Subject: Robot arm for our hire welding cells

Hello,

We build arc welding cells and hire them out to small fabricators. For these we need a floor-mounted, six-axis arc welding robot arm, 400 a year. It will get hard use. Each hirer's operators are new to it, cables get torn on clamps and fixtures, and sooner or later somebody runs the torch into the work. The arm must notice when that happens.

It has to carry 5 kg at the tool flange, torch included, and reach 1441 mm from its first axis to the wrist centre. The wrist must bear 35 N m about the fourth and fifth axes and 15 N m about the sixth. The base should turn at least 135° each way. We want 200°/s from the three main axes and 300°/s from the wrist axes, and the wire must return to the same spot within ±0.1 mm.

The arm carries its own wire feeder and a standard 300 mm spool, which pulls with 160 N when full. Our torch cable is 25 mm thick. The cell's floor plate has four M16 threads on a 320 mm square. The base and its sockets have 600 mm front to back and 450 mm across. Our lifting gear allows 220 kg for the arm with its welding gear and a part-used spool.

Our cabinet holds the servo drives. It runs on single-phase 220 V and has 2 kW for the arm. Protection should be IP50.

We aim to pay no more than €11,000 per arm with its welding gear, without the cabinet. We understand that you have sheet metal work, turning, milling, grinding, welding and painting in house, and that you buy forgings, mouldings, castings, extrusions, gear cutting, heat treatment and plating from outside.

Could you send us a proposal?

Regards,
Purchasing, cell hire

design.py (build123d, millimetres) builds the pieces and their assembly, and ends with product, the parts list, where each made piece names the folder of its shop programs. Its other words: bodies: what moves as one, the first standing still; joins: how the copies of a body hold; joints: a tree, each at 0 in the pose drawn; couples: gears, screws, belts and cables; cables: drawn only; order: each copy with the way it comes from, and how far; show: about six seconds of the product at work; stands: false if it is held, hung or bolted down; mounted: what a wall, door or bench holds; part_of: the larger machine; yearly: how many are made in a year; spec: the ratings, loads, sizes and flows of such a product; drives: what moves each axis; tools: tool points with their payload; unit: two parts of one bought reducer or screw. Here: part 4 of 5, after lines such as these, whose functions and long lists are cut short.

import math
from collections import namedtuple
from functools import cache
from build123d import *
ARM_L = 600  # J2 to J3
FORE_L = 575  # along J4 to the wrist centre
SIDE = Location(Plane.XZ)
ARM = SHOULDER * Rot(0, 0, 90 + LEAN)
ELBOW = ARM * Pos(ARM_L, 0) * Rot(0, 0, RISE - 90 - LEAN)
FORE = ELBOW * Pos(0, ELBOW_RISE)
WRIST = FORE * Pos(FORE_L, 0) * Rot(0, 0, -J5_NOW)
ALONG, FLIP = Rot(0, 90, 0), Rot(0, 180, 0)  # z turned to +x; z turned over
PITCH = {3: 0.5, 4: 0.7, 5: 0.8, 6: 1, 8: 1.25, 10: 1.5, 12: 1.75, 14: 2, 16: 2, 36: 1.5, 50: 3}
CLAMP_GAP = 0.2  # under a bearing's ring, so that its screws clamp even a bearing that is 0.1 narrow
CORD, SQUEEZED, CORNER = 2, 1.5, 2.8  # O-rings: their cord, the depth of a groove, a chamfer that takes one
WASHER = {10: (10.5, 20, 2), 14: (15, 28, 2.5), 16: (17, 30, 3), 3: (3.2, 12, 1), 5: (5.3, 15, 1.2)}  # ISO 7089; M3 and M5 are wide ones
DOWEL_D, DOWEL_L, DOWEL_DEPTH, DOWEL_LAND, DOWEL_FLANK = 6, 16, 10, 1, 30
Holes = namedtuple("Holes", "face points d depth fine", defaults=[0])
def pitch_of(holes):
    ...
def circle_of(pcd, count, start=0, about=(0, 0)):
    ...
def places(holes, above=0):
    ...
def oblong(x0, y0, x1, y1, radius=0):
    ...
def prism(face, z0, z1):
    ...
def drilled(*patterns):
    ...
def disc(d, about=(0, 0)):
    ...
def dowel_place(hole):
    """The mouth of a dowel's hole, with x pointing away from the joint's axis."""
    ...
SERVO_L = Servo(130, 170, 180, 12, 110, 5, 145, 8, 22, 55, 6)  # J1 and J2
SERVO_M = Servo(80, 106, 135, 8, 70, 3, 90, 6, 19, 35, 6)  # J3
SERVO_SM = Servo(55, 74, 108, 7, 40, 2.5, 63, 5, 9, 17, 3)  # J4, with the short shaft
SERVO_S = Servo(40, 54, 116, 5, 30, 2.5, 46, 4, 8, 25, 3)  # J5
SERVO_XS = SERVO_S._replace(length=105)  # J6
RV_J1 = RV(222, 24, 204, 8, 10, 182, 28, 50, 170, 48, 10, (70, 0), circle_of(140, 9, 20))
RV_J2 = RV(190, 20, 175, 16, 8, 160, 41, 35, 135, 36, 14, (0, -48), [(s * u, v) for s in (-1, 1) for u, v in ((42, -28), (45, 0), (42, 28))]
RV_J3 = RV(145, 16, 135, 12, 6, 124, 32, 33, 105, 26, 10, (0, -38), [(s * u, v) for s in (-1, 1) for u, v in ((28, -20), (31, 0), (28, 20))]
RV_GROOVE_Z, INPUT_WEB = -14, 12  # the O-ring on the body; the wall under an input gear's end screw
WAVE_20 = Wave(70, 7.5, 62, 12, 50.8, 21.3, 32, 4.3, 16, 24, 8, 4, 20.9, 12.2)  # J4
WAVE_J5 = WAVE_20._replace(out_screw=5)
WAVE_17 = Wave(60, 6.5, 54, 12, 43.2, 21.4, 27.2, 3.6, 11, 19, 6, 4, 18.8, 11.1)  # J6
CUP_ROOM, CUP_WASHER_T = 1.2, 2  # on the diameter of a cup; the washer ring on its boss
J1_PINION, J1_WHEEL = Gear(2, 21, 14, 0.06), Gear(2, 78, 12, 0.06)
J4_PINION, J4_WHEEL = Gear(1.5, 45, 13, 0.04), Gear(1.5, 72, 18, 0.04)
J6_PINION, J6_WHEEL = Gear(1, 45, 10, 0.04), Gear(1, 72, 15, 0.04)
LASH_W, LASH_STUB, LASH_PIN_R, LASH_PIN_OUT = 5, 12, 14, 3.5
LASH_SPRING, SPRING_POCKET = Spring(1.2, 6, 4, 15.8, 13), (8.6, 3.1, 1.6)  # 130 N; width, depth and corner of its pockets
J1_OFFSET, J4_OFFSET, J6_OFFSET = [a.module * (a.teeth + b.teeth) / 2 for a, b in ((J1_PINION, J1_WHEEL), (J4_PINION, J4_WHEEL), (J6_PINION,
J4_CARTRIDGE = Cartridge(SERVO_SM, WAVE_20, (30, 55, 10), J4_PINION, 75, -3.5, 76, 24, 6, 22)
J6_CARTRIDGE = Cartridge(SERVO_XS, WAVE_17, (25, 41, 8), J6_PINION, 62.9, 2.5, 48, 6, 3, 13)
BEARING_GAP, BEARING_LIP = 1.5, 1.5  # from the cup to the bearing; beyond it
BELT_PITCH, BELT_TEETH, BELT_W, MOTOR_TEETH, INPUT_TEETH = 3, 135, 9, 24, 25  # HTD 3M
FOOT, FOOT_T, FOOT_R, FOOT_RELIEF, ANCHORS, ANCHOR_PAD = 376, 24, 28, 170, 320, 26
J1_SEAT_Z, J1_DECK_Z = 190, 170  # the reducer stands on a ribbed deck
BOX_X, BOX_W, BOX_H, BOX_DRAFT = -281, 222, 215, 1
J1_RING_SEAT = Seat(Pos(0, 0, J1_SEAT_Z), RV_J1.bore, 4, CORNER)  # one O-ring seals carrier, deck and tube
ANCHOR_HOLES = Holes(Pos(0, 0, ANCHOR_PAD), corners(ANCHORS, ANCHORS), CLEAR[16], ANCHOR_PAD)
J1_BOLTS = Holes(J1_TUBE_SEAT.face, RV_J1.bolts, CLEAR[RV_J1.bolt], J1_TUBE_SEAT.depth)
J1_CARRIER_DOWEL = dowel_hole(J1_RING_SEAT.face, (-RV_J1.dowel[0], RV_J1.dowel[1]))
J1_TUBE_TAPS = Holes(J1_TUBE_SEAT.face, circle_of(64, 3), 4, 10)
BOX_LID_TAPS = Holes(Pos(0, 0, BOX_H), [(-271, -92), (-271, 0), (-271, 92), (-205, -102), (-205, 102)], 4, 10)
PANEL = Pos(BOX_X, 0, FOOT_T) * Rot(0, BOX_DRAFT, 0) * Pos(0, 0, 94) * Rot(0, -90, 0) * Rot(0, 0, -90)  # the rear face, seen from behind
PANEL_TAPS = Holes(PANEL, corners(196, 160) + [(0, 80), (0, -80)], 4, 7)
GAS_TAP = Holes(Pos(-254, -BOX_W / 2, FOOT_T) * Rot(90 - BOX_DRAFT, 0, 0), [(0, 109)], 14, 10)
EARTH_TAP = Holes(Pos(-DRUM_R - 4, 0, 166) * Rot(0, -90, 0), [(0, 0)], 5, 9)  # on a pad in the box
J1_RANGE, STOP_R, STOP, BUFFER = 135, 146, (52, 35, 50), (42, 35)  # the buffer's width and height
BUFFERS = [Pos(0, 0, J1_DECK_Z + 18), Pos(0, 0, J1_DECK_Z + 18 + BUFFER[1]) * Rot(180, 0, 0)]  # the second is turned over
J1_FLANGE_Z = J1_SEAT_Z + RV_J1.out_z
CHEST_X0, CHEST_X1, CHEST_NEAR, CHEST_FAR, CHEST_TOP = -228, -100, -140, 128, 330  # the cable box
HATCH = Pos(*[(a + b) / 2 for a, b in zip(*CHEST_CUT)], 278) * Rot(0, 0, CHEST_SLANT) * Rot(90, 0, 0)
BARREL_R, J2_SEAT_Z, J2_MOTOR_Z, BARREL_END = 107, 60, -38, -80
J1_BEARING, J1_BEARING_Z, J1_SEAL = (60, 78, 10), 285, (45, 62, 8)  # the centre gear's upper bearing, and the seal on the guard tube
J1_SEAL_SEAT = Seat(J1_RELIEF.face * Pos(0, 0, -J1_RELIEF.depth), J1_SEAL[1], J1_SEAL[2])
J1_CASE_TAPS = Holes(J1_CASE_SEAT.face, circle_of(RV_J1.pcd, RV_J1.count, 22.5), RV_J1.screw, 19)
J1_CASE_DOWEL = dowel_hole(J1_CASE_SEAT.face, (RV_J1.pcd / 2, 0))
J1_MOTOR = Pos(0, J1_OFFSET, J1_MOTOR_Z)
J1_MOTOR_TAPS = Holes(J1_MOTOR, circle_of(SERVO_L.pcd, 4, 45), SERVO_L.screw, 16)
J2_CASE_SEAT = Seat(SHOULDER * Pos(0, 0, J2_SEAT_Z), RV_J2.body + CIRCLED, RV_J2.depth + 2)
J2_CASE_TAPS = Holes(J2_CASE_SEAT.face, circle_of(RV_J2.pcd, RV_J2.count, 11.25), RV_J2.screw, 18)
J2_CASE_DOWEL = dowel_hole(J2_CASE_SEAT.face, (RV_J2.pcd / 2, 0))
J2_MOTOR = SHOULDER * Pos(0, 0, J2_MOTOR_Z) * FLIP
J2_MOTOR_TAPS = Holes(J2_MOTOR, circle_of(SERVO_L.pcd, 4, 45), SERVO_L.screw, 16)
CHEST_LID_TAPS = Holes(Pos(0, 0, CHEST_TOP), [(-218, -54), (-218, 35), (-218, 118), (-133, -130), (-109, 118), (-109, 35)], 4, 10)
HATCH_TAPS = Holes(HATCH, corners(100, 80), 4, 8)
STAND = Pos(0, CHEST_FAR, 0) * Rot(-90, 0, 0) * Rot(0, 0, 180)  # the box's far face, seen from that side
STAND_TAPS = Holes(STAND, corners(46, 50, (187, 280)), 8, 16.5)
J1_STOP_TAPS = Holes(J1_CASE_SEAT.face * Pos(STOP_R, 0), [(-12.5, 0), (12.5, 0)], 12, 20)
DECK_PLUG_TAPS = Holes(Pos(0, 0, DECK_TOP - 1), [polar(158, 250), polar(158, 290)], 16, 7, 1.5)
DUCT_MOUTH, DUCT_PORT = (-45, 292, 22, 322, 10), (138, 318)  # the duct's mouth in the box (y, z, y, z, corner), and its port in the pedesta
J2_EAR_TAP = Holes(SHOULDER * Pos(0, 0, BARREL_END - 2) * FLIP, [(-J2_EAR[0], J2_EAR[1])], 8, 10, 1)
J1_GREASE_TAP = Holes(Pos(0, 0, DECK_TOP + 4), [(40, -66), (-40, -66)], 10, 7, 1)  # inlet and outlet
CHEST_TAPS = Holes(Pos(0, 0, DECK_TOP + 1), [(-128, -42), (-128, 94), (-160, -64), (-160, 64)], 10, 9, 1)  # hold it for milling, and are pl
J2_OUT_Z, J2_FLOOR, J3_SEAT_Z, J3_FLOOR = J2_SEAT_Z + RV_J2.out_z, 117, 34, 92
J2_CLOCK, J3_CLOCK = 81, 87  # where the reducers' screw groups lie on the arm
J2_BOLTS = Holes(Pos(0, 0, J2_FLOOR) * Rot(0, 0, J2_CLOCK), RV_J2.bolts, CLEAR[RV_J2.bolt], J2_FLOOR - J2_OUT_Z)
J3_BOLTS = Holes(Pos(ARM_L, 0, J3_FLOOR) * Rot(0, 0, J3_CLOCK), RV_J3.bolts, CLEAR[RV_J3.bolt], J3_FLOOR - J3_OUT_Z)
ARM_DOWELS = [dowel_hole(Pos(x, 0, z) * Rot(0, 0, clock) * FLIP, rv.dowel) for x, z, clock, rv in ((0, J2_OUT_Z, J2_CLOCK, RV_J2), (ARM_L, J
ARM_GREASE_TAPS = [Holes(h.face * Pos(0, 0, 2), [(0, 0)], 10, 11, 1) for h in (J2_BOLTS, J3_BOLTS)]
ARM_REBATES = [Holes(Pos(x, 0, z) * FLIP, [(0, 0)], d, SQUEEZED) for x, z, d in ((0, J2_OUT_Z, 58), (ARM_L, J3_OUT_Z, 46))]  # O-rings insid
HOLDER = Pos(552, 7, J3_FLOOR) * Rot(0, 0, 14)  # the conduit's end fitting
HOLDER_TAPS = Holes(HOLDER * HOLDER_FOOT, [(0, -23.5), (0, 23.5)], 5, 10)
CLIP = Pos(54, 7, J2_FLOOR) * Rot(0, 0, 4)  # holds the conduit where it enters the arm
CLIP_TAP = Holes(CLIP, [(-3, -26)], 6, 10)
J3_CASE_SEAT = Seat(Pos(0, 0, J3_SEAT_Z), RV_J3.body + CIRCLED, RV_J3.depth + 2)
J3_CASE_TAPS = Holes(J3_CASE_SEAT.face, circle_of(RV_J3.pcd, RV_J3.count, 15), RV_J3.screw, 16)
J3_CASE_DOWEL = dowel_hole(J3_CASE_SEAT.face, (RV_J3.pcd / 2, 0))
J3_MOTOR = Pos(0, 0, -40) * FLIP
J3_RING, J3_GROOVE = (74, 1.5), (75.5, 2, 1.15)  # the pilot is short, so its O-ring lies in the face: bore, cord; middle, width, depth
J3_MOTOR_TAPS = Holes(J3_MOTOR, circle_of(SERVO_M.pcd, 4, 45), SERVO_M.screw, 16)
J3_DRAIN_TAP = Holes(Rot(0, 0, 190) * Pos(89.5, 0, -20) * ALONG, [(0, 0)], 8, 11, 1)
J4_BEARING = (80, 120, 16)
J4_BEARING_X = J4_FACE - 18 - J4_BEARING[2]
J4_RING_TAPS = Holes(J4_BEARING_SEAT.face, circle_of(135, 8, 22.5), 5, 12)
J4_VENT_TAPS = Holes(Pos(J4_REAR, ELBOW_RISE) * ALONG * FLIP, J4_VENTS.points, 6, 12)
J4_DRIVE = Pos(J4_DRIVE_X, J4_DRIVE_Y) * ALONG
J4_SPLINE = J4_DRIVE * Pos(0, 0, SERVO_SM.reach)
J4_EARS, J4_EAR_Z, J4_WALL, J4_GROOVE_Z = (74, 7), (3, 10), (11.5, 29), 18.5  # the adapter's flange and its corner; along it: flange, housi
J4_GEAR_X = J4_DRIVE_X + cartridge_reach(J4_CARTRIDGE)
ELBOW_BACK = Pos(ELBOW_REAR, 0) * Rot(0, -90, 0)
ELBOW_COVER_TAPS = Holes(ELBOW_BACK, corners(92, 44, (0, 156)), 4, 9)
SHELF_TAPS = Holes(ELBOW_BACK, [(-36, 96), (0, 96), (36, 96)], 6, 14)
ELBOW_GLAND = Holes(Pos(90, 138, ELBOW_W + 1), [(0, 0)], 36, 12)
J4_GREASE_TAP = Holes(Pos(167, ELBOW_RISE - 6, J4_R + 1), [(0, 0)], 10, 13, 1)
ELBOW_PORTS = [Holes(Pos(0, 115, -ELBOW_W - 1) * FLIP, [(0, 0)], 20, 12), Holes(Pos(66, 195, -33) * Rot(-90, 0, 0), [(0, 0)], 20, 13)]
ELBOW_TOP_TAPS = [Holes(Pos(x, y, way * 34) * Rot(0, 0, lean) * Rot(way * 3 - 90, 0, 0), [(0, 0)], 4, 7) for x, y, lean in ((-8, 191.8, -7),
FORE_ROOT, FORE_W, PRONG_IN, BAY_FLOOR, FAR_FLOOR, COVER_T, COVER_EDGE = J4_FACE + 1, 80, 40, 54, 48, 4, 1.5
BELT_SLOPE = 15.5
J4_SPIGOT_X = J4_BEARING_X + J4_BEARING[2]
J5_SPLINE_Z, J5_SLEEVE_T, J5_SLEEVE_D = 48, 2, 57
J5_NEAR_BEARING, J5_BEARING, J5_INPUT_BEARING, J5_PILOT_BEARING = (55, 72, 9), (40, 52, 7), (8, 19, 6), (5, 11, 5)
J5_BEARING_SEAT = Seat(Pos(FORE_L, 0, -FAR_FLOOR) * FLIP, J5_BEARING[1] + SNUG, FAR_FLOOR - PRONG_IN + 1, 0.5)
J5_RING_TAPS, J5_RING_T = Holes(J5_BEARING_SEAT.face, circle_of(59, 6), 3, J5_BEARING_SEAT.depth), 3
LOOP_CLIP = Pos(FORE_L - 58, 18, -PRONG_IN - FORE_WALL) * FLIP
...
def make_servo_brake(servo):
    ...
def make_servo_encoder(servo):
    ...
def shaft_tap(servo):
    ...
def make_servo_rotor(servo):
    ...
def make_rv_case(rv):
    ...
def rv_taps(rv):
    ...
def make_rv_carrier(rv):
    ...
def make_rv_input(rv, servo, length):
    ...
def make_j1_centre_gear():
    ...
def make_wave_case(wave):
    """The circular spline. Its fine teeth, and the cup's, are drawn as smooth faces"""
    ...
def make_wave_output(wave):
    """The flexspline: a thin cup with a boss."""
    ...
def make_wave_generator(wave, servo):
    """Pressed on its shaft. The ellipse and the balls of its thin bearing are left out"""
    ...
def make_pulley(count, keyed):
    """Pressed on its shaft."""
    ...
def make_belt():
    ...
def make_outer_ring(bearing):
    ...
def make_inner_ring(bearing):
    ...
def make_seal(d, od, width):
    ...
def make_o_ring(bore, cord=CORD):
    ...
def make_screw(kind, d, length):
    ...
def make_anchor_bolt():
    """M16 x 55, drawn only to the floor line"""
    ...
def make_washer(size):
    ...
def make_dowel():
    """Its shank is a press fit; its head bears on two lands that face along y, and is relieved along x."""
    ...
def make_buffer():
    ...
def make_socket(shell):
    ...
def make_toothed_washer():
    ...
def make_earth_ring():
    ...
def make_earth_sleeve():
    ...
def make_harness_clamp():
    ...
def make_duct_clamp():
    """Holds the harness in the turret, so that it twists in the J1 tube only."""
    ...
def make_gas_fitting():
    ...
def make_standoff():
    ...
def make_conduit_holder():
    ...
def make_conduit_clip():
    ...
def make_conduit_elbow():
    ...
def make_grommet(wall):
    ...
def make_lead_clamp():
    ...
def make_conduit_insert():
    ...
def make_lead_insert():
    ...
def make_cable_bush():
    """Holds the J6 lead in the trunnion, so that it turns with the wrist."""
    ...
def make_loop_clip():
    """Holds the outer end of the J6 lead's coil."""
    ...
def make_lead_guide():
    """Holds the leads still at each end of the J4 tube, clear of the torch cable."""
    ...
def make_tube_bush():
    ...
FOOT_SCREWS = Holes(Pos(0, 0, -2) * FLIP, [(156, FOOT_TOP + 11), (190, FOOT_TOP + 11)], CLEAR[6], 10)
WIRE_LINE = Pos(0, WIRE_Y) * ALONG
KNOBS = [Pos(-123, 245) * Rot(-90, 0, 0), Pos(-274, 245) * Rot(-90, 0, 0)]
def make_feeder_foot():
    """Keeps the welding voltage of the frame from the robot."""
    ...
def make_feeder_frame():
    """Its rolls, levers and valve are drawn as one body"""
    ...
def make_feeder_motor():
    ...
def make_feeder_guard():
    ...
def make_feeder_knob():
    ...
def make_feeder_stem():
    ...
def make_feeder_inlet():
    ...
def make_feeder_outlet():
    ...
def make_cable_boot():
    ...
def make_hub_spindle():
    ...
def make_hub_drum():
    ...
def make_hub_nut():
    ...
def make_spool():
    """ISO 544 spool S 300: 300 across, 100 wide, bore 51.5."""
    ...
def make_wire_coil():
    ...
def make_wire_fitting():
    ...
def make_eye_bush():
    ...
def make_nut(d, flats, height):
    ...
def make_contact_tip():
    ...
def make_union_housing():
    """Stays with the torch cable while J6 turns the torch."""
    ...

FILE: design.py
def make_union_spindle():
    with BuildPart() as spindle:
        stack((16, CABLE_END + 6.1, ADAPTER_X - 7), (19, CABLE_END + 12.05, CABLE_END + 17.95), (UNION_THREAD.d, ADAPTER_X, ADAPTER_X + 10))
        add(prism(hexagon(SPANNER), ADAPTER_X - 7, ADAPTER_X))
        remove(disc(6.5), CABLE_END, ADAPTER_X + 10)
    return spindle.part


def make_collision_switch():
    """A sprung mass inside opens its contact when the torch is knocked: at 20 g, where free moves reach some 12. Its clamp ring is drawn without slit and screw"""
    with BuildPart() as switch:
        add(ALONG * prism(disc(HANDLE_D + 5), CLAMP_X + CLAMP_L + 1, CLAMP_X + CLAMP_L + 9))
        add(prism(oblong(CLAMP_X + CLAMP_L + 1, HANDLE_D / 2, 411, 17), -11, 11))
        add(prism(oblong(CLAMP_X + CLAMP_L + 6, 17, 395, 33, 1), -9, 9))
        add(ALONG * prism(disc(HANDLE_D), CLAMP_X, 420), mode=Mode.SUBTRACT)
    return switch.part


LUG_TAP = Holes(Pos(0, 0, -0.75), LUG_SCREW.points, 5, 4.25)


def make_neck_lug():
    with BuildPart() as lug:
        add(ALONG * prism(disc(NECK_D + 7) + oblong(-5, -23, 5, 0, 2), LUG_X_ON_NECK, LUG_X_ON_NECK + LUG_L))
        add(ALONG * prism(disc(NECK_D), 400, 500), mode=Mode.SUBTRACT)
        remove(oblong(400, -30, 500, 0), -0.75, 0.75)
        drilled(LUG_SCREW, LUG_TAP)
    return lug.part


# ================================================================ where things sit
J1_UNIT = Pos(0, 0, J1_FLANGE_Z) * FLIP
J1_STATOR = J1_MOTOR * Rot(0, 0, -90) * FLIP
J1_ROTOR = J1_MOTOR * FLIP * meshed(J1_PINION, 270, False)
J1_PINION_AT = J1_ROTOR * Pos(0, 0, SERVO_L.reach + 1 - J1_HUB_L - J1_PINION.width)
J2_STATOR = J2_MOTOR * Rot(0, 0, 180) * FLIP
J3_STATOR = ELBOW * J3_MOTOR * FLIP
J4_PLATE, J6_PLATE = ELBOW * J4_DRIVE, WRIST * J6_DRIVE
J4_STATOR, J6_STATOR = J4_PLATE * Rot(0, 0, 90), J6_PLATE * Rot(0, 0, -90)
J4_UNIT, J6_UNIT = ELBOW * J4_SPLINE, WRIST * J6_SPLINE
J4_OUTPUT, J6_OUTPUT = J4_UNIT * in_mesh(J4_PINION, J4_WHEEL, 0, -J4_OFFSET), J6_UNIT * in_mesh(J6_PINION, J6_WHEEL, 0, J6_OFFSET)
J4_PINION_AT, J6_PINION_AT = J4_OUTPUT * Pos(0, 0, WAVE_20.depth), J6_OUTPUT * Pos(0, 0, WAVE_17.depth)
J4_LASH, J6_LASH = J4_PINION_AT * pinion_face(J4_CARTRIDGE), J6_PINION_AT * pinion_face(J6_CARTRIDGE)
SCISSORS = [(J4_PINION_AT, J4_CARTRIDGE), (J6_PINION_AT, J6_CARTRIDGE)]
J4_SPRINGS, J6_SPRINGS = [[at * pinion_face(c) * seat * Rot(-90, 0, 0) * Pos(0, 0, -LASH_SPRING.fitted / 2) for seat in spring_seats(c)] for at, c in SCISSORS]
J4_LASH_PIN, J6_LASH_PIN = [at * places(lash_pin_hole(c, False), LASH_PIN_OUT)[0] * Rot(0, 0, 180 / c.springs) for at, c in SCISSORS]
J4_LINE, J6_LINE = FORE * ALONG, WRIST * ALONG
J5_STATOR = FORE * J5_MOTOR
J5_LINE = FORE * Pos(FORE_L, 0) * Rot(0, 0, -BELT_SLOPE)
J5_UNIT, J5_OUTPUT = J5_LINE * Pos(0, 0, J5_SPLINE_Z) * FLIP, WRIST * Pos(0, 0, J5_SPLINE_Z) * FLIP
J5_FAR = FORE * J5_BEARING_SEAT.face * Pos(0, 0, -J5_BEARING[2])
J5_NEAR, J5_PILOT = WRIST * Pos(0, 0, CHEEK_OUT - J5_NEAR_BEARING[2]), WRIST * Pos(0, 0, J5_PILOT_Z - J5_PILOT_BEARING[2])
J4_CUP_WASHER, J5_CUP_WASHER, J6_CUP_WASHER = [at * Pos(0, 0, wave.depth - wave.boss_t - CUP_WASHER_T) for at, wave in ((J4_OUTPUT, WAVE_20), (J5_OUTPUT, WAVE_J5), (J6_OUTPUT, WAVE_17))]
BOARD_PLACE = PANEL * Pos(*BOARD_AT, -STANDOFF_L) * FLIP
EARTH = PANEL * Pos(*EARTH_AT) * FLIP * Rot(0, 0, -90)
EARTH_NUTS = [EARTH * Pos(0, 0, TOOTHED_T + z) for z in (0, 6.3)]
EARTH_RINGS = [EARTH_NUTS[0] * Pos(0, 0, 4.7), EARTH_NUTS[0] * Pos(0, 0, 5.5) * Rot(0, 0, 180), EARTH_TAP.face * Pos(0, 0, TOOTHED_T) * Rot(0, 0, -90)]  # supply; both ends of the base's strap
EARTH_WASHERS = [PANEL * Pos(*EARTH_AT, PANEL_T), EARTH, EARTH_TAP.face]
IN_CORNER = Pos(0, 0, -0.85)  # an O-ring's middle in a seat's chamfer
EYE = GUIDE * Pos(GUIDE_L, *GUIDE_EYE) * ALONG
EYE_BACK = EYE * Pos(0, 0, -GUIDE_T) * FLIP
DUCT_ENDS = [SIDE * Pos(*DUCT_PORT, z) for z in (45, -73)]
DOWELS = {  # body, places
    "J1 carrier dowel": ("base", [dowel_place(J1_CARRIER_DOWEL)]),
    "J1 case dowel": ("turret", [dowel_place(J1_CASE_DOWEL)]),
    "J2 case dowel": ("turret", [dowel_place(J2_CASE_DOWEL)]),
    "Hub dowel": ("lower arm", [ARM * dowel_place(h) for h in ARM_DOWELS]),
    "J3 case dowel": ("elbow", [ELBOW * dowel_place(J3_CASE_DOWEL)]),
}


def within(frame, holes, above=0):
    return [frame * p for p in places(holes, above)]


def motor_screws(stator, servo):
    return within(stator * FLIP, Holes(Location(), circle_of(servo.pcd, 4, 45), 0, 0), servo.flange)


# name: standard, size, length, places, body. All screws go in with medium thread lock, and the plugs with thread sealant;
# lids, covers, circular splines and the wrist motors' flanges are bedded on liquid gasket. The cups' screws are of class 12.9.
SCREWS = {
    "Box lid screw": ("ISO7380", 4, 10, places(BOX_LID_TAPS, LID_T), "base"),
    "Panel screw": ("ISO7380", 4, 8, places(PANEL_TAPS, PANEL_T), "base"),
    "Socket screw": ("ISO4762", 3, 6, [PANEL * Pos(x, y, PANEL_T + 3) for x, y in SOCKET_SCREWS[3]], "base"),
    "Power socket screw": ("ISO4762", 4, 8, [PANEL * Pos(x, y, PANEL_T + 3) for x, y in SOCKET_SCREWS[4]], "base"),
    "Board screw": ("ISO4762", 3, 6, [BOARD_PLACE * Pos(x, y, BOARD[2]) for x, y in BOARD_HOLES], "base"),
    "Earth screw": ("ISO4762", 5, 20, [EARTH_WASHERS[0] * Pos(0, 0, TOOTHED_T)], "base"),
    "Base earth screw": ("ISO4762", 5, 8, [EARTH_RINGS[2] * Pos(0, 0, 0.8)], "base"),
    "J1 carrier screw": ("ISO4762", 10, 35, places(J1_BOLTS), "base"),
    "J1 tube screw": ("ISO4762", 4, 12, places(J1_TUBE_TAPS, 4), "base"),
    "J1 case screw": ("ISO4762", 10, 40, places(J1_CASE_TAPS, RV_J1.flange), "turret"),
    "J1 stop screw": ("ISO4762", 12, 55, places(J1_STOP_TAPS, STOP[2] - J1_STOP_HOLES[1].depth), "turret"),
    "Deck plug": ("DIN908", 16, 12, places(DECK_PLUG_TAPS), "turret"),
    "Chest plug": ("DIN908", 10, 8, places(CHEST_TAPS), "turret"),
    "J1 motor screw": ("ISO4762", 8, 25, places(J1_MOTOR_TAPS, SERVO_L.flange), "turret"),
    "J1 set screw": ("ISO4026", 6, 6, within(J1_PINION_AT, J1_SET_SCREW, -0.5), "J1 motor"),
    "J1 grease plug": ("DIN908", 10, 8, places(J1_GREASE_TAP), "turret"),

    "J2 case screw": ("ISO4762", 8, 35, places(J2_CASE_TAPS, RV_J2.flange), "turret"),
    "J2 motor screw": ("ISO4762", 8, 25, places(J2_MOTOR_TAPS, SERVO_L.flange), "turret"),
    "J2 end screw": ("ISO4762", 6, 20, within(J2_STATOR, shaft_tap(SERVO_L), INPUT_WEB), "J2 motor"),
    "J2 drain plug": ("DIN908", 8, 8, places(J2_EAR_TAP), "turret"),
    "Turret lid screw": ("ISO4762", 4, 10, places(CHEST_LID_TAPS._replace(points=CHEST_LID_TAPS.points + [CLAMP_SCREW]), LID_T), "turret"),
    "Hatch screw": ("ISO7380", 4, 8, places(HATCH_TAPS, LID_T), "turret"),
    "Stand screw": ("ISO4762", 8, 20, places(STAND_TAPS, STAND_T), "turret"),
    "Hub screw": ("ISO4762", 6, 16, places(HUB_TAPS, STAND_T)[::2], "turret"),
    "Hub flange screw": ("ISO4762", 6, 12, places(HUB_TAPS)[1:2], "turret"),  # closes the hub's spare thread
    "Guard screw": ("ISO7380", 4, 10, places(GUARD_TAPS, LID_T), "turret"),
    "J2 carrier screw": ("ISO4762", 14, 45, within(ARM, J2_BOLTS, WASHER[14][2]), "lower arm"),
    "J3 carrier screw": ("ISO4762", 10, 40, within(ARM, J3_BOLTS, WASHER[10][2]), "lower arm"),
    "Hub grease plug": ("DIN908", 10, 8, [p for h in ARM_GREASE_TAPS for p in within(ARM, h)], "lower arm"),
    "Holder screw": ("ISO4762", 5, 12, within(ARM, HOLDER_TAPS, 4), "lower arm"),
    "Clip screw": ("ISO7380", 6, 12, within(ARM, CLIP_TAP, 4), "lower arm"),
    "J3 end screw": ("ISO4762", 6, 20, within(J3_STATOR, shaft_tap(SERVO_M), INPUT_WEB), "J3 motor"),
    "J3 drain plug": ("DIN908", 8, 8, within(ELBOW, J3_DRAIN_TAP), "elbow"),
    "J3 case screw": ("ISO4762", 6, 30, within(ELBOW, J3_CASE_TAPS, RV_J3.flange), "elbow"),
    "J3 motor screw": ("ISO4762", 6, 20, within(ELBOW, J3_MOTOR_TAPS, SERVO_M.flange), "elbow"),
    "J4 motor screw": ("ISO4762", 5, 16, motor_screws(J4_STATOR, SERVO_SM), "elbow"),
    "J4 unit screw": ("ISO4762", 3, 16, within(J4_PLATE, J4_PLATE_HOLES[1], -J4_PLATE_T), "elbow"),
    "J4 plate screw": ("ISO4762", 3, 25, within(J4_PLATE, J4_PLATE_HOLES[0]), "elbow"),
    "J4 pinion screw": ("ISO4762", 4, 12, within(J4_CUP_WASHER, cup_washer_holes(WAVE_20)), "J4 pinion"),
    "J4 lash screw": ("ISO7380", 5, 10, within(J4_PINION_AT, pinion_taps(J4_CARTRIDGE)[1], WASHER[5][2]), "J4 pinion"),
    "J4 end screw": ("ISO4762", 3, 8, within(J4_STATOR, shaft_tap(SERVO_SM), WASHER[3][2]), "J4 motor"),
    "J4 drive screw": ("ISO4762", 6, 20, within(J4_UNIT, J4_EAR_HOLES), "elbow"),
    "Elbow top screw": ("ISO7380", 4, 5, [p for h in ELBOW_TOP_TAPS for p in within(ELBOW, h)], "elbow"),  # close the threads for a user's cable clips
    "J4 ring screw": ("ISO4762", 5, 20, within(ELBOW, J4_RING_TAPS, 10 + CLAMP_GAP), "elbow"),
    "J4 grease plug": ("DIN908", 10, 8, within(ELBOW, J4_GREASE_TAP), "elbow"),
    "J4 vent plug": ("ISO4026", 6, 8, within(ELBOW, J4_VENT_TAPS, -1), "elbow"),
    "Elbow cover screw": ("ISO7380", 4, 12, within(ELBOW, ELBOW_COVER_TAPS, COVER_T), "elbow"),
    "Shelf screw": ("ISO4762", 6, 20, within(ELBOW, SHELF_TAPS, COVER_T + SHELF_T), "elbow"),
    "Feeder bolt": ("ISO4762", 6, 16, within(ELBOW, FEEDER_BOLTS), "elbow"),
    "Feeder foot screw": ("ISO4762", 6, 20, within(ELBOW, FOOT_SCREWS), "elbow"),
    "Feeder screw": ("ISO7380", 4, 35, within(ELBOW, FEEDER_SCREWS), "elbow"),
    "J4 gear screw": ("ISO4762", 5, 30, within(J4_LINE, J4_GEAR_HOLES), "forearm"),
    "J5 unit screw": ("ISO4762", 3, 20, within(J5_LINE, J5_CAP_HOLES, J5_CAP_Z), "forearm"),
    "J5 ring screw": ("ISO4762", 3, 10, within(FORE, J5_RING_TAPS, J5_RING_T), "forearm"),
    "Loop clip screw": ("ISO4762", 4, 10, within(FORE, LOOP_CLIP_TAP, 4), "forearm"),
    "J5 motor screw": ("ISO4762", 4, 10, motor_screws(J5_STATOR, SERVO_S), "forearm"),
    "J5 plate screw": ("ISO4762", 4, 12, within(FORE, J5_PLATE_TAPS, J5_PLATE_T), "forearm"),
    "Belt cover screw": ("ISO7380", 4, 12, within(FORE, COVER_TAPS[0], COVER_T), "forearm"),
    "Cable cover screw": ("ISO7380", 4, 12, within(FORE, COVER_TAPS[1], COVER_T), "forearm"),
    "J5 output screw": ("ISO4762", 5, 16, within(J5_CUP_WASHER, cup_washer_holes(WAVE_J5)), "wrist"),
    "Trunnion screw": ("ISO4762", 3, 20, within(WRIST, TRUNNION_TAPS, TRUNNION_L), "wrist"),
    "J6 motor screw": ("ISO4762", 4, 12, motor_screws(J6_STATOR, SERVO_XS), "wrist"),
    "J6 unit screw": ("ISO4762", 3, 25, within(J6_PLATE, J6_ADAPTER_TAPS, -J6_PLATE_HOLES[1].depth), "wrist"),
    "J6 pinion screw": ("ISO4762", 4, 12, within(J6_CUP_WASHER, cup_washer_holes(WAVE_17)), "J6 pinion"),
    "J6 lash screw": ("ISO7380", 5, 10, within(J6_PINION_AT, pinion_taps(J6_CARTRIDGE)[1], WASHER[5][2]), "J6 pinion"),
    "J6 end screw": ("ISO4762", 3, 8, within(J6_STATOR, shaft_tap(SERVO_XS), WASHER[3][2]), "J6 motor"),
    "J6 drive screw": ("ISO4762", 3, 35, within(J6_PLATE, J6_ADAPTER_HOLES, -J6_PLATE_HOLES[1].depth), "wrist"),
    "J6 vent screw": ("ISO7380", 4, 6, within(WRIST, J6_VENT_TAP), "wrist"),
    "J6 outlet plug": ("DIN908", 8, 8, within(WRIST, J6_OUTLET_TAP), "wrist"),
    "J6 ring screw": ("ISO4762", 4, 25, within(WRIST, J6_RING_TAPS, J6_RING_HOLES.depth), "wrist"),
    "J6 grease plug": ("DIN908", 8, 8, within(WRIST, J6_GREASE_TAP), "wrist"),
    "Wrist cap screw": ("ISO10642", 3, 8, [p for h in radial(CAP_LINE, CAP_SCREWS, 3) for p in within(WRIST, h, -0.1)], "wrist"),
    "J6 gear screw": ("ISO4762", 4, 16, within(J6_LINE, J6_GEAR_HOLES), "flange"),
    "Torch ring screw": ("ISO4762", 4, 20, within(WRIST, TOOL_TAPS, RING_L - 5), "flange"),
    "Bracket screw": ("ISO4762", 5, 40, within(WRIST, BRACKET_HOLES[1]), "flange"),
    "Clamp screw": ("ISO4762", 5, 35, within(WRIST, CLAMP_HOLES[0]), "flange"),
    "Clamp foot screw": ("ISO7380", 4, 25, within(WRIST, CLAMP_HOLES[1]), "flange"),
    "Clamp set screw": ("ISO4026", 5, 6, within(WRIST, CLAMP_SET_TAP, 6 - CLAMP_SET_TAP.depth), "flange"),
    "Lug screw": ("ISO7380", 5, 10, within(WRIST, LUG_SCREW), "flange"),
}


def screws(name):
    kind, d, length, spots, _ = SCREWS[name]
    return [spot * make_screw(kind, d, length) for spot in spots]


def dowels(name):
    return [spot * Pos(0, 0, -DOWEL_DEPTH) * make_dowel() for spot in DOWELS[name][1]]


if __name__ == "__main__":
    assembly = Compound(children=[
        Location() * make_base(),  # Base-1
        *[p * make_washer(16) for p in places(ANCHOR_HOLES)],  # Anchor washer
        *[p * make_anchor_bolt() for p in places(ANCHOR_HOLES, 3)],  # Anchor bolt
        *[p * make_buffer() for p in BUFFERS],  # J1 buffer
        places(GAS_TAP)[0] * make_gas_fitting(),  # Gas fitting-1
        Location() * make_harness_clamp(),  # Harness clamp-1
        Pos(0, 0, BOX_H) * make_box_lid(),  # Box lid-1
        PANEL * make_connector_panel(),  # Connector panel-1
        PANEL * Pos(*SOCKETS[0][0], PANEL_T) * make_socket(SHELL_36),  # Power socket-1
        PANEL * Pos(*SOCKETS[1][0], PANEL_T) * make_socket(SHELL_28),  # Welding socket-1
        PANEL * Pos(*SOCKETS[2][0], PANEL_T) * make_socket(SHELL_28),  # Signal socket-1
        *[p * make_toothed_washer() for p in EARTH_WASHERS],  # Earth washer
        *[p * make_nut(5, 8, 4.7) for p in EARTH_NUTS],  # Earth nut
        *[p * make_earth_ring() for p in EARTH_RINGS],  # Earth ring
        *[p * make_earth_sleeve() for p in EARTH_RINGS],  # Earth sleeve
        *[PANEL * Pos(x, y) * FLIP * make_standoff() for x, y in STANDOFFS],  # Standoff
        BOARD_PLACE * make_battery_board(),  # Battery board-1
        Pos(0, 0, J1_DECK_Z) * make_j1_guard_tube(),  # J1 guard tube-1
        J1_UNIT * make_rv_carrier(RV_J1),  # J1 carrier-1
        J1_UNIT * make_rv_case(RV_J1),  # J1 case-1
        meshed(J1_WHEEL, 90, True) * make_j1_centre_gear(),  # J1 centre gear-1
        J1_RING_SEAT.face * IN_CORNER * make_o_ring(RV_J1.bore),  # J1 carrier ring-1
        J1_UNIT * Pos(0, 0, RV_GROOVE_Z) * make_o_ring(RV_J1.body - 3),  # J1 case ring-1
        J1_MOTOR * IN_CORNER * make_o_ring(SERVO_L.pilot),  # J1 motor ring-1
        J2_CASE_SEAT.face * Pos(0, 0, RV_GROOVE_Z) * make_o_ring(RV_J2.body - 3),  # J2 case ring-1
        J2_MOTOR * IN_CORNER * make_o_ring(SERVO_L.pilot),  # J2 motor ring-1
        ARM * ARM_REBATES[0].face * Pos(0, 0, -SQUEEZED / 2) * make_o_ring(ARM_REBATES[0].d - 2 * CORD),  # J2 carrier ring-1
        ARM * ARM_REBATES[1].face * Pos(0, 0, -SQUEEZED / 2) * make_o_ring(ARM_REBATES[1].d - 2 * CORD),  # J3 carrier ring-1
        ELBOW * J3_CASE_SEAT.face * Pos(0, 0, RV_GROOVE_Z) * make_o_ring(RV_J3.body - 3),  # J3 case ring-1
        ELBOW * J3_MOTOR * Pos(0, 0, -J3_GROOVE[2] / 2) * make_o_ring(*J3_RING),  # J3 motor ring-1
        Location() * make_turret(),  # Turret-1
        Pos(0, 0, J1_BEARING_Z) * make_outer_ring(J1_BEARING),  # J1 outer ring-1
        Pos(0, 0, J1_BEARING_Z) * make_inner_ring(J1_BEARING),  # J1 inner ring-1
        J1_SEAL_SEAT.face * FLIP * make_seal(*J1_SEAL),  # J1 seal-1
        DUCT_ENDS[0] * make_conduit_insert(),  # Conduit insert-1
        DUCT_ENDS[1] * make_lead_insert(),  # Lead insert-1
        J1_STOP_TAPS.face * make_j1_stop(),  # J1 stop-1
        J1_STATOR * make_servo_stator(SERVO_L),  # J1 stator-1
        J1_STATOR * make_servo_brake(SERVO_L),  # J1 brake-1
        J1_STATOR * make_servo_encoder(SERVO_L),  # J1 encoder-1
        J1_ROTOR * make_servo_rotor(SERVO_L),  # J1 rotor-1
        J1_PINION_AT * make_j1_pinion(),  # J1 pinion-1
        Location() * make_duct_clamp(),  # Duct clamp-1
        CONDUIT_CLAMP_AT * make_conduit_clamp(),  # Conduit clamp-1
        Pos(0, 0, CHEST_TOP) * make_turret_lid(),  # Turret lid-1
        HATCH * make_turret_hatch(),  # Turret hatch-1
        J2_CASE_SEAT.face * make_rv_case(RV_J2),  # J2 case-1
        ARM * Pos(0, 0, J2_SEAT_Z) * Rot(0, 0, J2_CLOCK) * make_rv_carrier(RV_J2),  # J2 carrier-1
        J2_STATOR * make_rv_input(RV_J2, SERVO_L, 118),  # J2 input gear-1
        J2_STATOR * make_servo_stator(SERVO_L),  # J2 stator-1
        J2_STATOR * make_servo_brake(SERVO_L),  # J2 brake-1
        J2_STATOR * make_servo_encoder(SERVO_L),  # J2 encoder-1
        J2_STATOR * make_servo_rotor(SERVO_L),  # J2 rotor-1
        STAND * make_spool_stand(),  # Spool stand-1
        GUIDE * make_guide_arm(),  # Guide arm-1
        EYE * make_eye_bush(),  # Eye bush-1
        EYE_BACK * plate(disc(24) - disc(13), 2.5),  # Eye washer-1
        EYE * Pos(0, 0, EYE_BUSH_T) * make_wire_fitting(),  # Wire fitting-1
        EYE_BACK * Pos(0, 0, 2.5) * make_nut(12, 18, 6),  # Wire fitting nut-1
        HUB * make_hub_spindle(),  # Hub spindle-1
        HUB * make_hub_drum(),  # Hub drum-1
        HUB * Pos(0, 0, HUB_L + 107) * make_hub_nut(),  # Hub nut-1
        HUB * Pos(0, 0, HUB_L) * make_spool_guard(),  # Spool guard-1
        HUB * Pos(0, 0, HUB_L + 7) * make_spool(),  # Spool-1
        HUB * Pos(0, 0, HUB_L + 7) * make_wire_coil(),  # Wire coil-1
        ARM * make_lower_arm(),  # Lower arm-1
        ARM * HOLDER * make_conduit_holder(),  # Conduit holder-1
        ARM * CLIP * make_conduit_clip(),  # Conduit clip-1
        *[p * make_washer(14) for p in within(ARM, J2_BOLTS)],  # J2 washer
        *[p * make_washer(10) for p in within(ARM, J3_BOLTS)],  # J3 washer
        ARM * Pos(ARM_L, 0, J3_SEAT_Z) * Rot(0, 0, J3_CLOCK) * make_rv_carrier(RV_J3),  # J3 carrier-1
        ELBOW * J3_CASE_SEAT.face * make_rv_case(RV_J3),  # J3 case-1
        J3_STATOR * make_rv_input(RV_J3, SERVO_M, 92),  # J3 input gear-1
        J3_STATOR * make_servo_stator(SERVO_M),  # J3 stator-1
        J3_STATOR * make_servo_brake(SERVO_M),  # J3 brake-1
        J3_STATOR * make_servo_encoder(SERVO_M),  # J3 encoder-1
        J3_STATOR * make_servo_rotor(SERVO_M),  # J3 rotor-1
        ELBOW * make_elbow_housing(),  # Elbow housing-1
        ELBOW * ELBOW_GLAND.face * make_conduit_elbow(),  # Conduit elbow-1
        *[ELBOW * port.face * Pos(0, 0, -9) * make_lead_clamp() for port in ELBOW_PORTS],  # Lead clamp
        ELBOW * ELBOW_BACK * make_elbow_cover(),  # Elbow cover-1
        *[ELBOW * ELBOW_BACK * Pos(x, y, COVER_T) * make_grommet(COVER_T) for x, y in COVER_PORTS],  # Grommet
        J4_STATOR * make_servo_stator(SERVO_SM),  # J4 stator-1
        J4_STATOR * make_servo_brake(SERVO_SM),  # J4 brake-1
        J4_STATOR * make_servo_encoder(SERVO_SM),  # J4 encoder-1
        J4_STATOR * make_servo_rotor(SERVO_SM),  # J4 rotor-1
        J4_PLATE * make_j4_motor_plate(),  # J4 motor plate-1
        J4_UNIT * make_j4_adapter(),  # J4 adapter-1
        J4_UNIT * Pos(0, 0, J4_GROOVE_Z) * make_o_ring(J4_GROOVE[0]),  # J4 adapter ring-1
        J4_UNIT * make_wave_case(WAVE_20),  # J4 case-1
        J4_OUTPUT * make_wave_output(WAVE_20),  # J4 output-1
        J4_STATOR * Pos(0, 0, SERVO_SM.reach) * make_wave_generator(WAVE_20, SERVO_SM),  # J4 wave generator-1
        J4_STATOR * Pos(0, 0, SERVO_SM.reach) * make_washer(3),  # J4 end washer-1
        J4_CUP_WASHER * make_j4_cup_washer(),  # J4 cup washer-1
        J4_PINION_AT * Pos(0, 0, BEARING_GAP) * make_outer_ring(J4_CARTRIDGE.bearing),  # J4 pinion outer ring-1
        J4_PINION_AT * Pos(0, 0, BEARING_GAP) * make_inner_ring(J4_CARTRIDGE.bearing),  # J4 pinion inner ring-1
        J4_PINION_AT * make_j4_pinion(),  # J4 pinion-1
        J4_LASH * make_j4_lash_gear(),  # J4 lash gear-1
        *[p * make_lash_spring() for p in J4_SPRINGS],  # J4 lash spring
        J4_LASH_PIN * make_lash_pin(),  # J4 lash pin-1
        J4_LASH * Pos(0, 0, LASH_W + 0.1) * make_washer(5),  # J4 lash washer-1
        J4_LINE * Pos(0, 0, J4_BEARING_X) * make_outer_ring(J4_BEARING),  # J4 outer ring-1
        J4_LINE * Pos(0, 0, J4_BEARING_X) * make_inner_ring(J4_BEARING),  # J4 inner ring-1
        J4_LINE * make_j4_gear(),  # J4 gear-1
        J4_LINE * Pos(0, 0, J4_SPIGOT_X) * make_j4_bearing_ring(),  # J4 bearing ring-1
        J4_LINE * Pos(0, 0, J4_SPIGOT_X) * IN_CORNER * make_o_ring(J4_BEARING[1]),  # J4 seat ring-1
        J4_LINE * Pos(0, 0, J4_SPIGOT_X + 4) * make_seal(*J4_SEAL),  # J4 seal-1
        J4_LINE * Pos(0, 0, FORE_ROOT) * FLIP * make_j4_seal_sleeve(),  # J4 seal sleeve-1
        J4_LINE * make_j4_guard_tube(),  # J4 guard tube-1
        *[J4_LINE * Pos(0, 0, x) * make_lead_guide() for x in (112, 234)],  # Lead guide
        J4_LINE * Pos(0, 0, J4_GEAR_X) * make_seal(*J4_TUBE_SEAL),  # J4 tube seal-1
        ELBOW * SHELF * make_feeder_shelf(),  # Feeder shelf-1
        ELBOW * make_feeder_foot(),  # Feeder foot-1
        ELBOW * make_feeder_frame(),  # Feeder frame-1
        ELBOW * make_feeder_motor(),  # Feeder motor-1
        ELBOW * make_feeder_guard(),  # Feeder guard-1
        *[ELBOW * p * make_feeder_stem() for p in KNOBS],  # Feeder stem
        *[ELBOW * p * make_feeder_knob() for p in KNOBS],  # Feeder knob
        ELBOW * WIRE_LINE * make_feeder_inlet(),  # Feeder inlet-1
        ELBOW * WIRE_LINE * make_feeder_outlet(),  # Feeder outlet-1
        ELBOW * WIRE_LINE * make_cable_boot(),  # Cable boot-1
        FORE * make_forearm(),  # Forearm-1
        J5_STATOR * make_j5_motor_plate(),  # J5 motor plate-1
        J5_STATOR * make_servo_stator(SERVO_S),  # J5 stator-1
        J5_STATOR * make_servo_brake(SERVO_S),  # J5 brake-1
        J5_STATOR * make_servo_encoder(SERVO_S),  # J5 encoder-1
        J5_STATOR * make_servo_rotor(SERVO_S),  # J5 rotor-1
        J5_STATOR * Pos(0, 0, PULLEY_Z - BAY_FLOOR) * make_pulley(MOTOR_TEETH, True),  # J5 motor pulley-1
        J5_LINE * Pos(0, 0, PULLEY_Z) * make_pulley(INPUT_TEETH, False),  # J5 input pulley-1
        J5_STATOR * Pos(0, 0, PULLEY_Z + PULLEY_L / 2 - BAY_FLOOR) * make_belt(),  # J5 belt-1
        J5_UNIT * make_wave_case(WAVE_J5),  # J5 case-1
        J5_UNIT * make_wave_generator(WAVE_J5, SERVO_SM),  # J5 wave generator-1
        J5_LINE * make_j5_input_shaft(),  # J5 input shaft-1
        J5_LINE * Pos(0, 0, J5_CAP_Z) * make_j5_input_cap(),  # J5 input cap-1

        J5_LINE * Pos(0, 0, J5_INPUT_Z) * make_outer_ring(J5_INPUT_BEARING),  # J5 input outer ring-1
        J5_LINE * Pos(0, 0, J5_INPUT_Z) * make_inner_ring(J5_INPUT_BEARING),  # J5 input inner ring-1
        J5_PILOT * make_outer_ring(J5_PILOT_BEARING),  # J5 pilot outer ring-1
        J5_PILOT * make_inner_ring(J5_PILOT_BEARING),  # J5 pilot inner ring-1
        J5_LINE * make_j5_sleeve(),  # J5 sleeve-1
        J5_NEAR * make_outer_ring(J5_NEAR_BEARING),  # J5 near outer ring-1
        J5_NEAR * make_inner_ring(J5_NEAR_BEARING),  # J5 near inner ring-1
        FORE * J5_BEARING_SEAT.face * make_j5_bearing_ring(),  # J5 bearing ring-1
        FORE * LOOP_CLIP * make_loop_clip(),  # Loop clip-1
        J5_FAR * make_outer_ring(J5_BEARING),  # J5 outer ring-1
        FORE * Pos(0, 0, FORE_W) * make_belt_cover(),  # Belt cover-1
        FORE * Pos(0, 0, -FORE_W) * make_cable_cover(),  # Cable cover-1
        WRIST * make_wrist_housing(),  # Wrist housing-1
        J5_OUTPUT * make_wave_output(WAVE_J5),  # J5 output-1
        J5_CUP_WASHER * make_j5_cup_washer(),  # J5 cup washer-1
        WRIST * make_j5_pilot_bush(),  # J5 pilot bush-1
        WRIST * TRUNNION_SEAT.face * make_j5_trunnion(),  # J5 trunnion-1
        WRIST * TRUNNION_SEAT.face * Pos(0, 0, 5) * make_cable_bush(),  # Cable bush-1
        J5_FAR * make_inner_ring(J5_BEARING),  # J5 inner ring-1
        WRIST * WRIST_CAP_SEAT.face * make_wrist_cap(),  # Wrist cap-1
        J6_STATOR * make_servo_stator(SERVO_XS),  # J6 stator-1
        J6_STATOR * make_servo_brake(SERVO_XS),  # J6 brake-1
        J6_STATOR * make_servo_encoder(SERVO_XS),  # J6 encoder-1
        J6_STATOR * make_servo_rotor(SERVO_XS),  # J6 rotor-1
        J6_PLATE * make_j6_motor_plate(),  # J6 motor plate-1
        J6_UNIT * make_j6_adapter(),  # J6 adapter-1
        J6_PLATE * Pos(0, 0, J6_GROOVE_Z) * make_o_ring(J6_GROOVE[0]),  # J6 adapter ring-1
        J6_UNIT * make_wave_case(WAVE_17),  # J6 case-1
        J6_OUTPUT * make_wave_output(WAVE_17),  # J6 output-1
        J6_STATOR * Pos(0, 0, SERVO_XS.reach) * make_wave_generator(WAVE_17, SERVO_XS),  # J6 wave generator-1
        J6_STATOR * Pos(0, 0, SERVO_XS.reach) * make_washer(3),  # J6 end washer-1
        J6_CUP_WASHER * make_j6_cup_washer(),  # J6 cup washer-1
        J6_PINION_AT * Pos(0, 0, BEARING_GAP) * make_outer_ring(J6_CARTRIDGE.bearing),  # J6 pinion outer ring-1
        J6_PINION_AT * Pos(0, 0, BEARING_GAP) * make_inner_ring(J6_CARTRIDGE.bearing),  # J6 pinion inner ring-1
        J6_PINION_AT * make_j6_pinion(),  # J6 pinion-1
        J6_LASH * make_j6_lash_gear(),  # J6 lash gear-1
        *[p * make_lash_spring() for p in J6_SPRINGS],  # J6 lash spring
        J6_LASH_PIN * make_lash_pin(),  # J6 lash pin-1
        J6_LASH * Pos(0, 0, LASH_W + 0.1) * make_washer(5),  # J6 lash washer-1
        J6_LINE * Pos(0, 0, J6_BEARING_X) * make_outer_ring(J6_BEARING),  # J6 outer ring-1
        J6_LINE * Pos(0, 0, J6_BEARING_X) * make_inner_ring(J6_BEARING),  # J6 inner ring-1
        J6_LINE * make_j6_gear(),  # J6 gear-1
        J6_LINE * make_j6_bearing_ring(),  # J6 bearing ring-1
        WRIST * J6_TUBE_SEAL.face * FLIP * make_seal(32, 45, 7),  # J6 tube seal-1
        J6_LINE * Pos(0, 0, J6_RING_END - J6_SEAL[2]) * make_seal(*J6_SEAL),  # J6 seal-1
        J6_LINE * Pos(0, 0, J6_FACE) * FLIP * IN_CORNER * make_o_ring(J6_BEARING[1]),  # J6 seat ring-1
        J6_LINE * make_tool_flange(),  # Tool flange-1
        J6_LINE * make_j6_guard_tube(),  # J6 guard tube-1
        J6_LINE * Pos(0, 0, J6_REAR + 1) * make_tube_bush(),  # Tube bush-1
        WRIST * TOOL * Pos(*TOOL_DOWEL.points[0], -6) * plate(disc(4), 10),  # Tool dowel-1
        WRIST * TOOL * make_torch_ring(),  # Torch ring-1
        WRIST * TOOL * make_torch_sleeve(),  # Torch sleeve-1
        WRIST * make_torch_bracket(),  # Torch bracket-1
        WRIST * make_torch_clamp(),  # Torch clamp-1
        J6_LINE * make_torch_adapter(),  # Torch adapter-1
        J6_LINE * make_union_housing(),  # Union housing-1
        J6_LINE * make_union_spindle(),  # Union spindle-1
        J6_LINE * Pos(0, 0, NECK_START) * FLIP * make_neck_stub(),  # Neck stub-1
        WRIST * NOZZLE * Pos(0, 0, NECK_END) * make_neck_stub(),  # Neck stub-2
        WRIST * make_neck_sleeve(),  # Neck sleeve-1
        J6_LINE * make_torch_handle(),  # Torch handle-1
        WRIST * make_torch_neck(),  # Torch neck-1
        WRIST * make_collision_switch(),  # Collision switch-1
        WRIST * make_neck_lug(),  # Neck lug-1
        WRIST * NOZZLE * make_nozzle_seat(),  # Nozzle seat-1
        WRIST * NOZZLE * make_nozzle_insulator(),  # Nozzle insulator-1
        WRIST * NOZZLE * TIP_TAP.face * make_contact_tip(),  # Contact tip-1
        WRIST * NOZZLE * make_nozzle(),  # Nozzle-1
        *screws("Box lid screw"),  # Box lid screw
        *screws("Panel screw"),  # Panel screw
        *screws("Socket screw"),  # Socket screw
        *screws("Power socket screw"),  # Power socket screw
        *screws("Board screw"),  # Board screw
        *screws("Earth screw"),  # Earth screw
        *screws("Base earth screw"),  # Base earth screw
        *screws("J1 carrier screw"),  # J1 carrier screw
        *screws("J1 tube screw"),  # J1 tube screw
        *screws("J1 case screw"),  # J1 case screw
        *screws("J1 stop screw"),  # J1 stop screw
        *screws("Deck plug"),  # Deck plug
        *screws("Chest plug"),  # Chest plug
        *screws("J1 motor screw"),  # J1 motor screw
        *screws("J1 set screw"),  # J1 set screw
        *screws("J1 grease plug"),  # J1 grease plug
        *screws("J2 case screw"),  # J2 case screw
        *screws("J2 motor screw"),  # J2 motor screw
        *screws("J2 end screw"),  # J2 end screw
        *screws("J2 drain plug"),  # J2 drain plug
        *screws("Turret lid screw"),  # Turret lid screw
        *screws("Hatch screw"),  # Hatch screw
        *screws("Stand screw"),  # Stand screw
        *screws("Hub screw"),  # Hub screw
        *screws("Hub flange screw"),  # Hub flange screw
        *screws("Guard screw"),  # Guard screw
        *screws("J2 carrier screw"),  # J2 carrier screw
        *screws("J3 carrier screw"),  # J3 carrier screw
        *screws("Hub grease plug"),  # Hub grease plug
        *screws("Holder screw"),  # Holder screw
        *screws("Clip screw"),  # Clip screw
        *screws("J3 end screw"),  # J3 end screw
        *screws("J3 drain plug"),  # J3 drain plug
        *screws("J3 case screw"),  # J3 case screw
        *screws("J3 motor screw"),  # J3 motor screw
        *screws("J4 motor screw"),  # J4 motor screw
        *screws("J4 unit screw"),  # J4 unit screw
        *screws("J4 plate screw"),  # J4 plate screw
        *screws("J4 pinion screw"),  # J4 pinion screw
        *screws("J4 lash screw"),  # J4 lash screw
        *screws("J4 end screw"),  # J4 end screw
        *screws("J4 drive screw"),  # J4 drive screw
        *screws("Elbow top screw"),  # Elbow top screw
        *screws("J4 ring screw"),  # J4 ring screw
        *screws("J4 grease plug"),  # J4 grease plug
        *screws("J4 vent plug"),  # J4 vent plug
        *screws("Elbow cover screw"),  # Elbow cover screw
        *screws("Shelf screw"),  # Shelf screw
        *screws("Feeder bolt"),  # Feeder bolt
        *screws("Feeder foot screw"),  # Feeder foot screw
        *screws("Feeder screw"),  # Feeder screw
        *screws("J4 gear screw"),  # J4 gear screw
        *screws("J5 unit screw"),  # J5 unit screw
        *screws("J5 ring screw"),  # J5 ring screw
        *screws("Loop clip screw"),  # Loop clip screw
        *screws("J5 motor screw"),  # J5 motor screw
        *screws("J5 plate screw"),  # J5 plate screw
        *screws("Belt cover screw"),  # Belt cover screw
        *screws("Cable cover screw"),  # Cable cover screw
        *screws("J5 output screw"),  # J5 output screw
        *screws("Trunnion screw"),  # Trunnion screw
        *screws("J6 motor screw"),  # J6 motor screw
        *screws("J6 unit screw"),  # J6 unit screw
        *screws("J6 pinion screw"),  # J6 pinion screw
        *screws("J6 lash screw"),  # J6 lash screw
        *screws("J6 end screw"),  # J6 end screw
        *screws("J6 drive screw"),  # J6 drive screw
        *screws("J6 vent screw"),  # J6 vent screw
        *screws("J6 outlet plug"),  # J6 outlet plug
        *screws("J6 ring screw"),  # J6 ring screw
        *screws("J6 grease plug"),  # J6 grease plug
        *screws("Wrist cap screw"),  # Wrist cap screw
        *screws("J6 gear screw"),  # J6 gear screw
        *screws("Torch ring screw"),  # Torch ring screw
        *screws("Bracket screw"),  # Bracket screw
        *screws("Clamp screw"),  # Clamp screw
        *screws("Clamp foot screw"),  # Clamp foot screw
        *screws("Clamp set screw"),  # Clamp set screw
        *screws("Lug screw"),  # Lug screw
        *dowels("J1 carrier dowel"),  # J1 carrier dowel
        *dowels("J1 case dowel"),  # J1 case dowel
        *dowels("J2 case dowel"),  # J2 case dowel
        *dowels("Hub dowel"),  # Hub dowel
        *dowels("J3 case dowel"),  # J3 case dowel
    ])


# ================================================================ the product
IVORY, BLACK, STEEL, DARK = "#dcd8c8 paint", "black paint", "bright steel", "blackened steel"
CAST_AL, BAR_AL, SHEET, GEAR_STEEL, ACETAL = "aluminium A356", "aluminium 6061-T6", "mild steel S235", "case-hardening steel 16MnCr5", "acetal (POM)"
PHENOLIC = "phenolic laminate"
MOTORS = {
    joint: f"AC servo motor {watts} W 200 V, {servo.side} frame, {rated} N m at 3000 rpm, {peak} peak, top {top} rpm, shaft seal, 24 V brake, 23-bit multi-turn encoder"
    for joint, servo, watts, rated, peak, top in (
        (1, SERVO_L, 1200, 3.8, 10.7, 4500), (2, SERVO_L, 1500, 4.8, 12, 4500), (3, SERVO_M, 550, 1.75, 6.1, 4500),
        (4, SERVO_SM, 200, 0.64, 1.9, 6000), (5, SERVO_S, 150, 0.48, 1.7, 6000), (6, SERVO_XS, 100, 0.32, 1.1, 6000))
}
REDUCERS = {
    1: "cycloidal reducer RV 50C, hollow, with centre gear, main bearings and seal, 32.54 to 1, 490 N m",
    2: "cycloidal reducer RV 40E with input gear, main bearings and seal, 121 to 1, 412 N m",
    3: "cycloidal reducer RV 20E with input gear, main bearings and seal, 121 to 1, 167 N m",
    4: "strain wave reducer, size 20 cup set without bearing, boss drilled for M4, 50 to 1, 25 N m",
    5: "strain wave reducer, size 20 cup set without bearing, boss drilled for M5, 100 to 1, 40 N m",
    6: "strain wave reducer, size 17 cup set without bearing, boss drilled for M4, hub keyed, 50 to 1, 16 N m",
}
BEARINGS = {
    1: "ball bearing 6812, 60 x 78 x 10, 11.5 kN",
    4: "crossed roller bearing 80 x 120 x 16, split outer ring, 42.1 kN",
    5: "sealed ball bearing 6808, 40 x 52 x 7, 4.9 kN",
    "J5 near": "sealed ball bearing 6811, 55 x 72 x 9, 8.8 kN",
    "J5 input": "sealed ball bearing 698, 8 x 19 x 6, 2.2 kN",
    "J5 pilot": "sealed ball bearing 685, 5 x 11 x 5, 0.7 kN",
    "J4 pinion": "crossed roller bearing 30 x 55 x 10, one-piece rings, clearance C2, 8.36 kN",
    "J6 pinion": "crossed roller bearing 25 x 41 x 8, one-piece rings, clearance C2, 3.83 kN",
    6: "crossed roller bearing 50 x 80 x 13, split outer ring, 20.9 kN",
}
PULLEY = "flanged timing pulley without hub, {} teeth HTD 3M for a 9 mm belt, bore 8"
UNION = "rotary union for a coaxial torch cable, M14 x 1: 350 A, gas, wire liner and four signal tracks with a flying lead"
FEEDER = "four-roll wire feeder 24 V 80 W with gas valve, torch outlet and insulating foot"
DIAMOND_PIN = f"diamond locating pin, straight, hardened and ground, {DOWEL_D} x {DOWEL_L}, shank m6, head h6 and {DOWEL_L - DOWEL_DEPTH} long"
TERMINAL = "crimp ring terminal M5, blue, 1.5-2.5 mm2"
HUB_UNIT = "spool hub 50 with friction drag brake"
SPOOL_UNIT = "spool S 300 of 1.2 mm welding wire, part used"


def made(name, material, finish, **more):
    return {"folder": name.lower().replace(" ", "_"), "material": material, "finish": finish, **more}


def bought(name, material, finish, grams, **more):
    return {"bought": name, "material": material, "finish": finish, "grams": grams, **more}


SPRING_PIN = bought("slotted spring pin ISO 8752 3 x 10, heavy duty, 6.32 kN", "spring steel", "oiled spring steel", 0.326, flexible=True)


def o_ring(bore, cord=CORD):
    return {"bought": f"ORING {bore}x{cord}", "material": "rubber NBR"}


def xyz(vector):
    return [round(v, 4) for v in vector]


def point(frame, *at):
    return xyz((frame * Pos(*at)).position if at else frame.position)


def axis(frame, sign=1):
    return xyz(frame.z_axis.direction * sign)


def male(d, z0, z1, fine=0):
    return [{"male": True, "d": d, "pitch": fine or PITCH[d], "from": [0, 0, z0], "to": [0, 0, z1]}]


def female(*patterns):
    return [{"male": False, "d": h.d, "pitch": pitch_of(h), "from": point(p), "to": point(p, 0, 0, -h.depth)} for h in patterns for p in places(h)]


def fastener(name, kind, d, length):
    if kind == "DIN908":
        pitch = 1.5 if d > 10 else 1
        return bought(f"screw plug DIN908 M{d}x{pitch}, steel, hexagon socket {d // 2}", "steel", STEEL if name == "J4 grease plug" else IVORY, d * d * length // 110, threads=male(d, 0, -length, pitch))
    painted = any(word in name for word in ("carrier", "cover", "lid", "Hatch", "vent screw", "Elbow top", "cap"))  # sprayed with the links
    return {"bought": f"{kind} M{d}x{length}", "finish": IVORY if painted else DARK if any(word in name for word in ("ring", "motor", "set", "Lug", "Clip")) else "zinc steel"}


# name: body, copies, entry
PARTS = {
    "Base": ("base", 1, made("Base", "cast iron", IVORY)),
    "Anchor washer": ("base", 4, bought("ISO7089 M16", "steel", IVORY, 11)),
    "Anchor bolt": ("base", 4, bought("anchor screw M16 x 55, socket cap", "steel", IVORY, 95, threads=male(16, -10, -ANCHOR_PAD - 3), hosted=True)),
    "J1 buffer": ("base", 2, bought("polyurethane stop buffer, wedge 42 wide, 62 to 73 thick, 35 high, 90 Shore A, cut to drawing", "rubber", "black rubber", 117)),
    "Gas fitting": ("base", 1, bought("gas hose bulkhead fitting M14", "brass", "nickel", 40, threads=male(14, 0, -10))),
    "Harness clamp": ("base", 1, bought("split cable clamp insert 100 x 90 for six cables", "rubber", "black rubber", 150)),
    "Box lid": ("base", 1, made("Box lid", SHEET, IVORY)),
    "Connector panel": ("base", 1, made("Connector panel", SHEET, IVORY)),
    "Power socket": ("base", 1, bought("keyed flange connector, shell 36, insert 36-7, 500 V, 7 poles of 23 A and 40 of 13 A", "aluminium", "dark grey paint", 190)),
    "Welding socket": ("base", 1, bought("keyed flange socket for welding current, insulated, 400 A", "aluminium", "dark grey paint", 110)),
    "Signal socket": ("base", 1, bought("keyed flange connector, shell 28, 37 poles, shielded", "aluminium", "dark grey paint", 110)),
    "Earth nut": ("base", 2, {"bought": "ISO4032 M5", "finish": "zinc steel"}),
    "Earth washer": ("base", 3, bought("toothed lock washer DIN6797 A 5.3", "steel", "zinc steel", 0.25)),
    "Earth ring": ("base", 3, bought(TERMINAL, "copper, tinned", "tin", 0.76)),
    "Earth sleeve": ("base", 3, bought(TERMINAL, "pvc", "blue plastic", 0.09)),
    "Standoff": ("base", 4, bought("hexagon standoff M3 x 8, male and female", "brass", "brass", 2, threads=male(3, 0, -3) + female(Holes(Pos(0, 0, STANDOFF_L), [(0, 0)], 3, 6)))),
    "Battery board": ("base", 1, made("Battery board", "FR4", "green")),
    "J1 guard tube": ("base", 1, made("J1 guard tube", BAR_AL, "dark grey anodised aluminium")),
    "J1 carrier": ("base", 1, bought(REDUCERS[1], "alloy steel", STEEL, 8200, threads=female(rv_taps(RV_J1)))),
    "J1 case": ("turret", 1, bought(REDUCERS[1], "alloy steel", DARK, 4600)),
    "J1 centre gear": ("J1 centre gear", 1, bought(REDUCERS[1], "alloy steel", STEEL, 1800)),
    "J1 carrier ring": ("base", 1, o_ring(RV_J1.bore)),
    "J1 case ring": ("turret", 1, o_ring(RV_J1.body - 3)),
    "J1 motor ring": ("turret", 1, o_ring(SERVO_L.pilot)),
    "J2 case ring": ("turret", 1, o_ring(RV_J2.body - 3)),
    "J2 motor ring": ("turret", 1, o_ring(SERVO_L.pilot)),
    "J2 carrier ring": ("lower arm", 1, o_ring(ARM_REBATES[0].d - 2 * CORD)),
    "J3 carrier ring": ("lower arm", 1, o_ring(ARM_REBATES[1].d - 2 * CORD)),
    "J3 case ring": ("elbow", 1, o_ring(RV_J3.body - 3)),
    "J3 motor ring": ("elbow", 1, o_ring(*J3_RING)),
    "Turret": ("turret", 1, made("Turret", "cast iron", IVORY)),
    "J1 outer ring": ("turret", 1, bought(BEARINGS[1], "bearing steel", STEEL, 55)),
    "J1 inner ring": ("J1 centre gear", 1, bought(BEARINGS[1], "bearing steel", STEEL, 50)),
    "J1 seal": ("turret", 1, bought("rotary shaft seal 45 x 62 x 8, type A, nbr", "rubber", "black rubber", 25)),
    "Conduit insert": ("turret", 1, bought("split sealing insert for a 32 mm hole and a 28 mm conduit", "rubber", "black rubber", 2)),
    "Lead insert": ("turret", 1, bought("split cable clamp insert for a 31 mm hole and six leads", "rubber", "black rubber", 6)),
    "J1 stop": ("turret", 1, made("J1 stop", "steel C45", DARK)),
    "J1 stator": ("turret", 1, bought(MOTORS[1], "steel", BLACK, 3600)),
    "J1 brake": ("turret", 1, bought(MOTORS[1], "steel", BLACK, 1300)),
    "J1 encoder": ("turret", 1, bought(MOTORS[1], "steel", "black plastic", 400)),
    "J1 rotor": ("J1 motor", 1, bought(MOTORS[1], "steel", STEEL, 1500, threads=female(shaft_tap(SERVO_L)))),
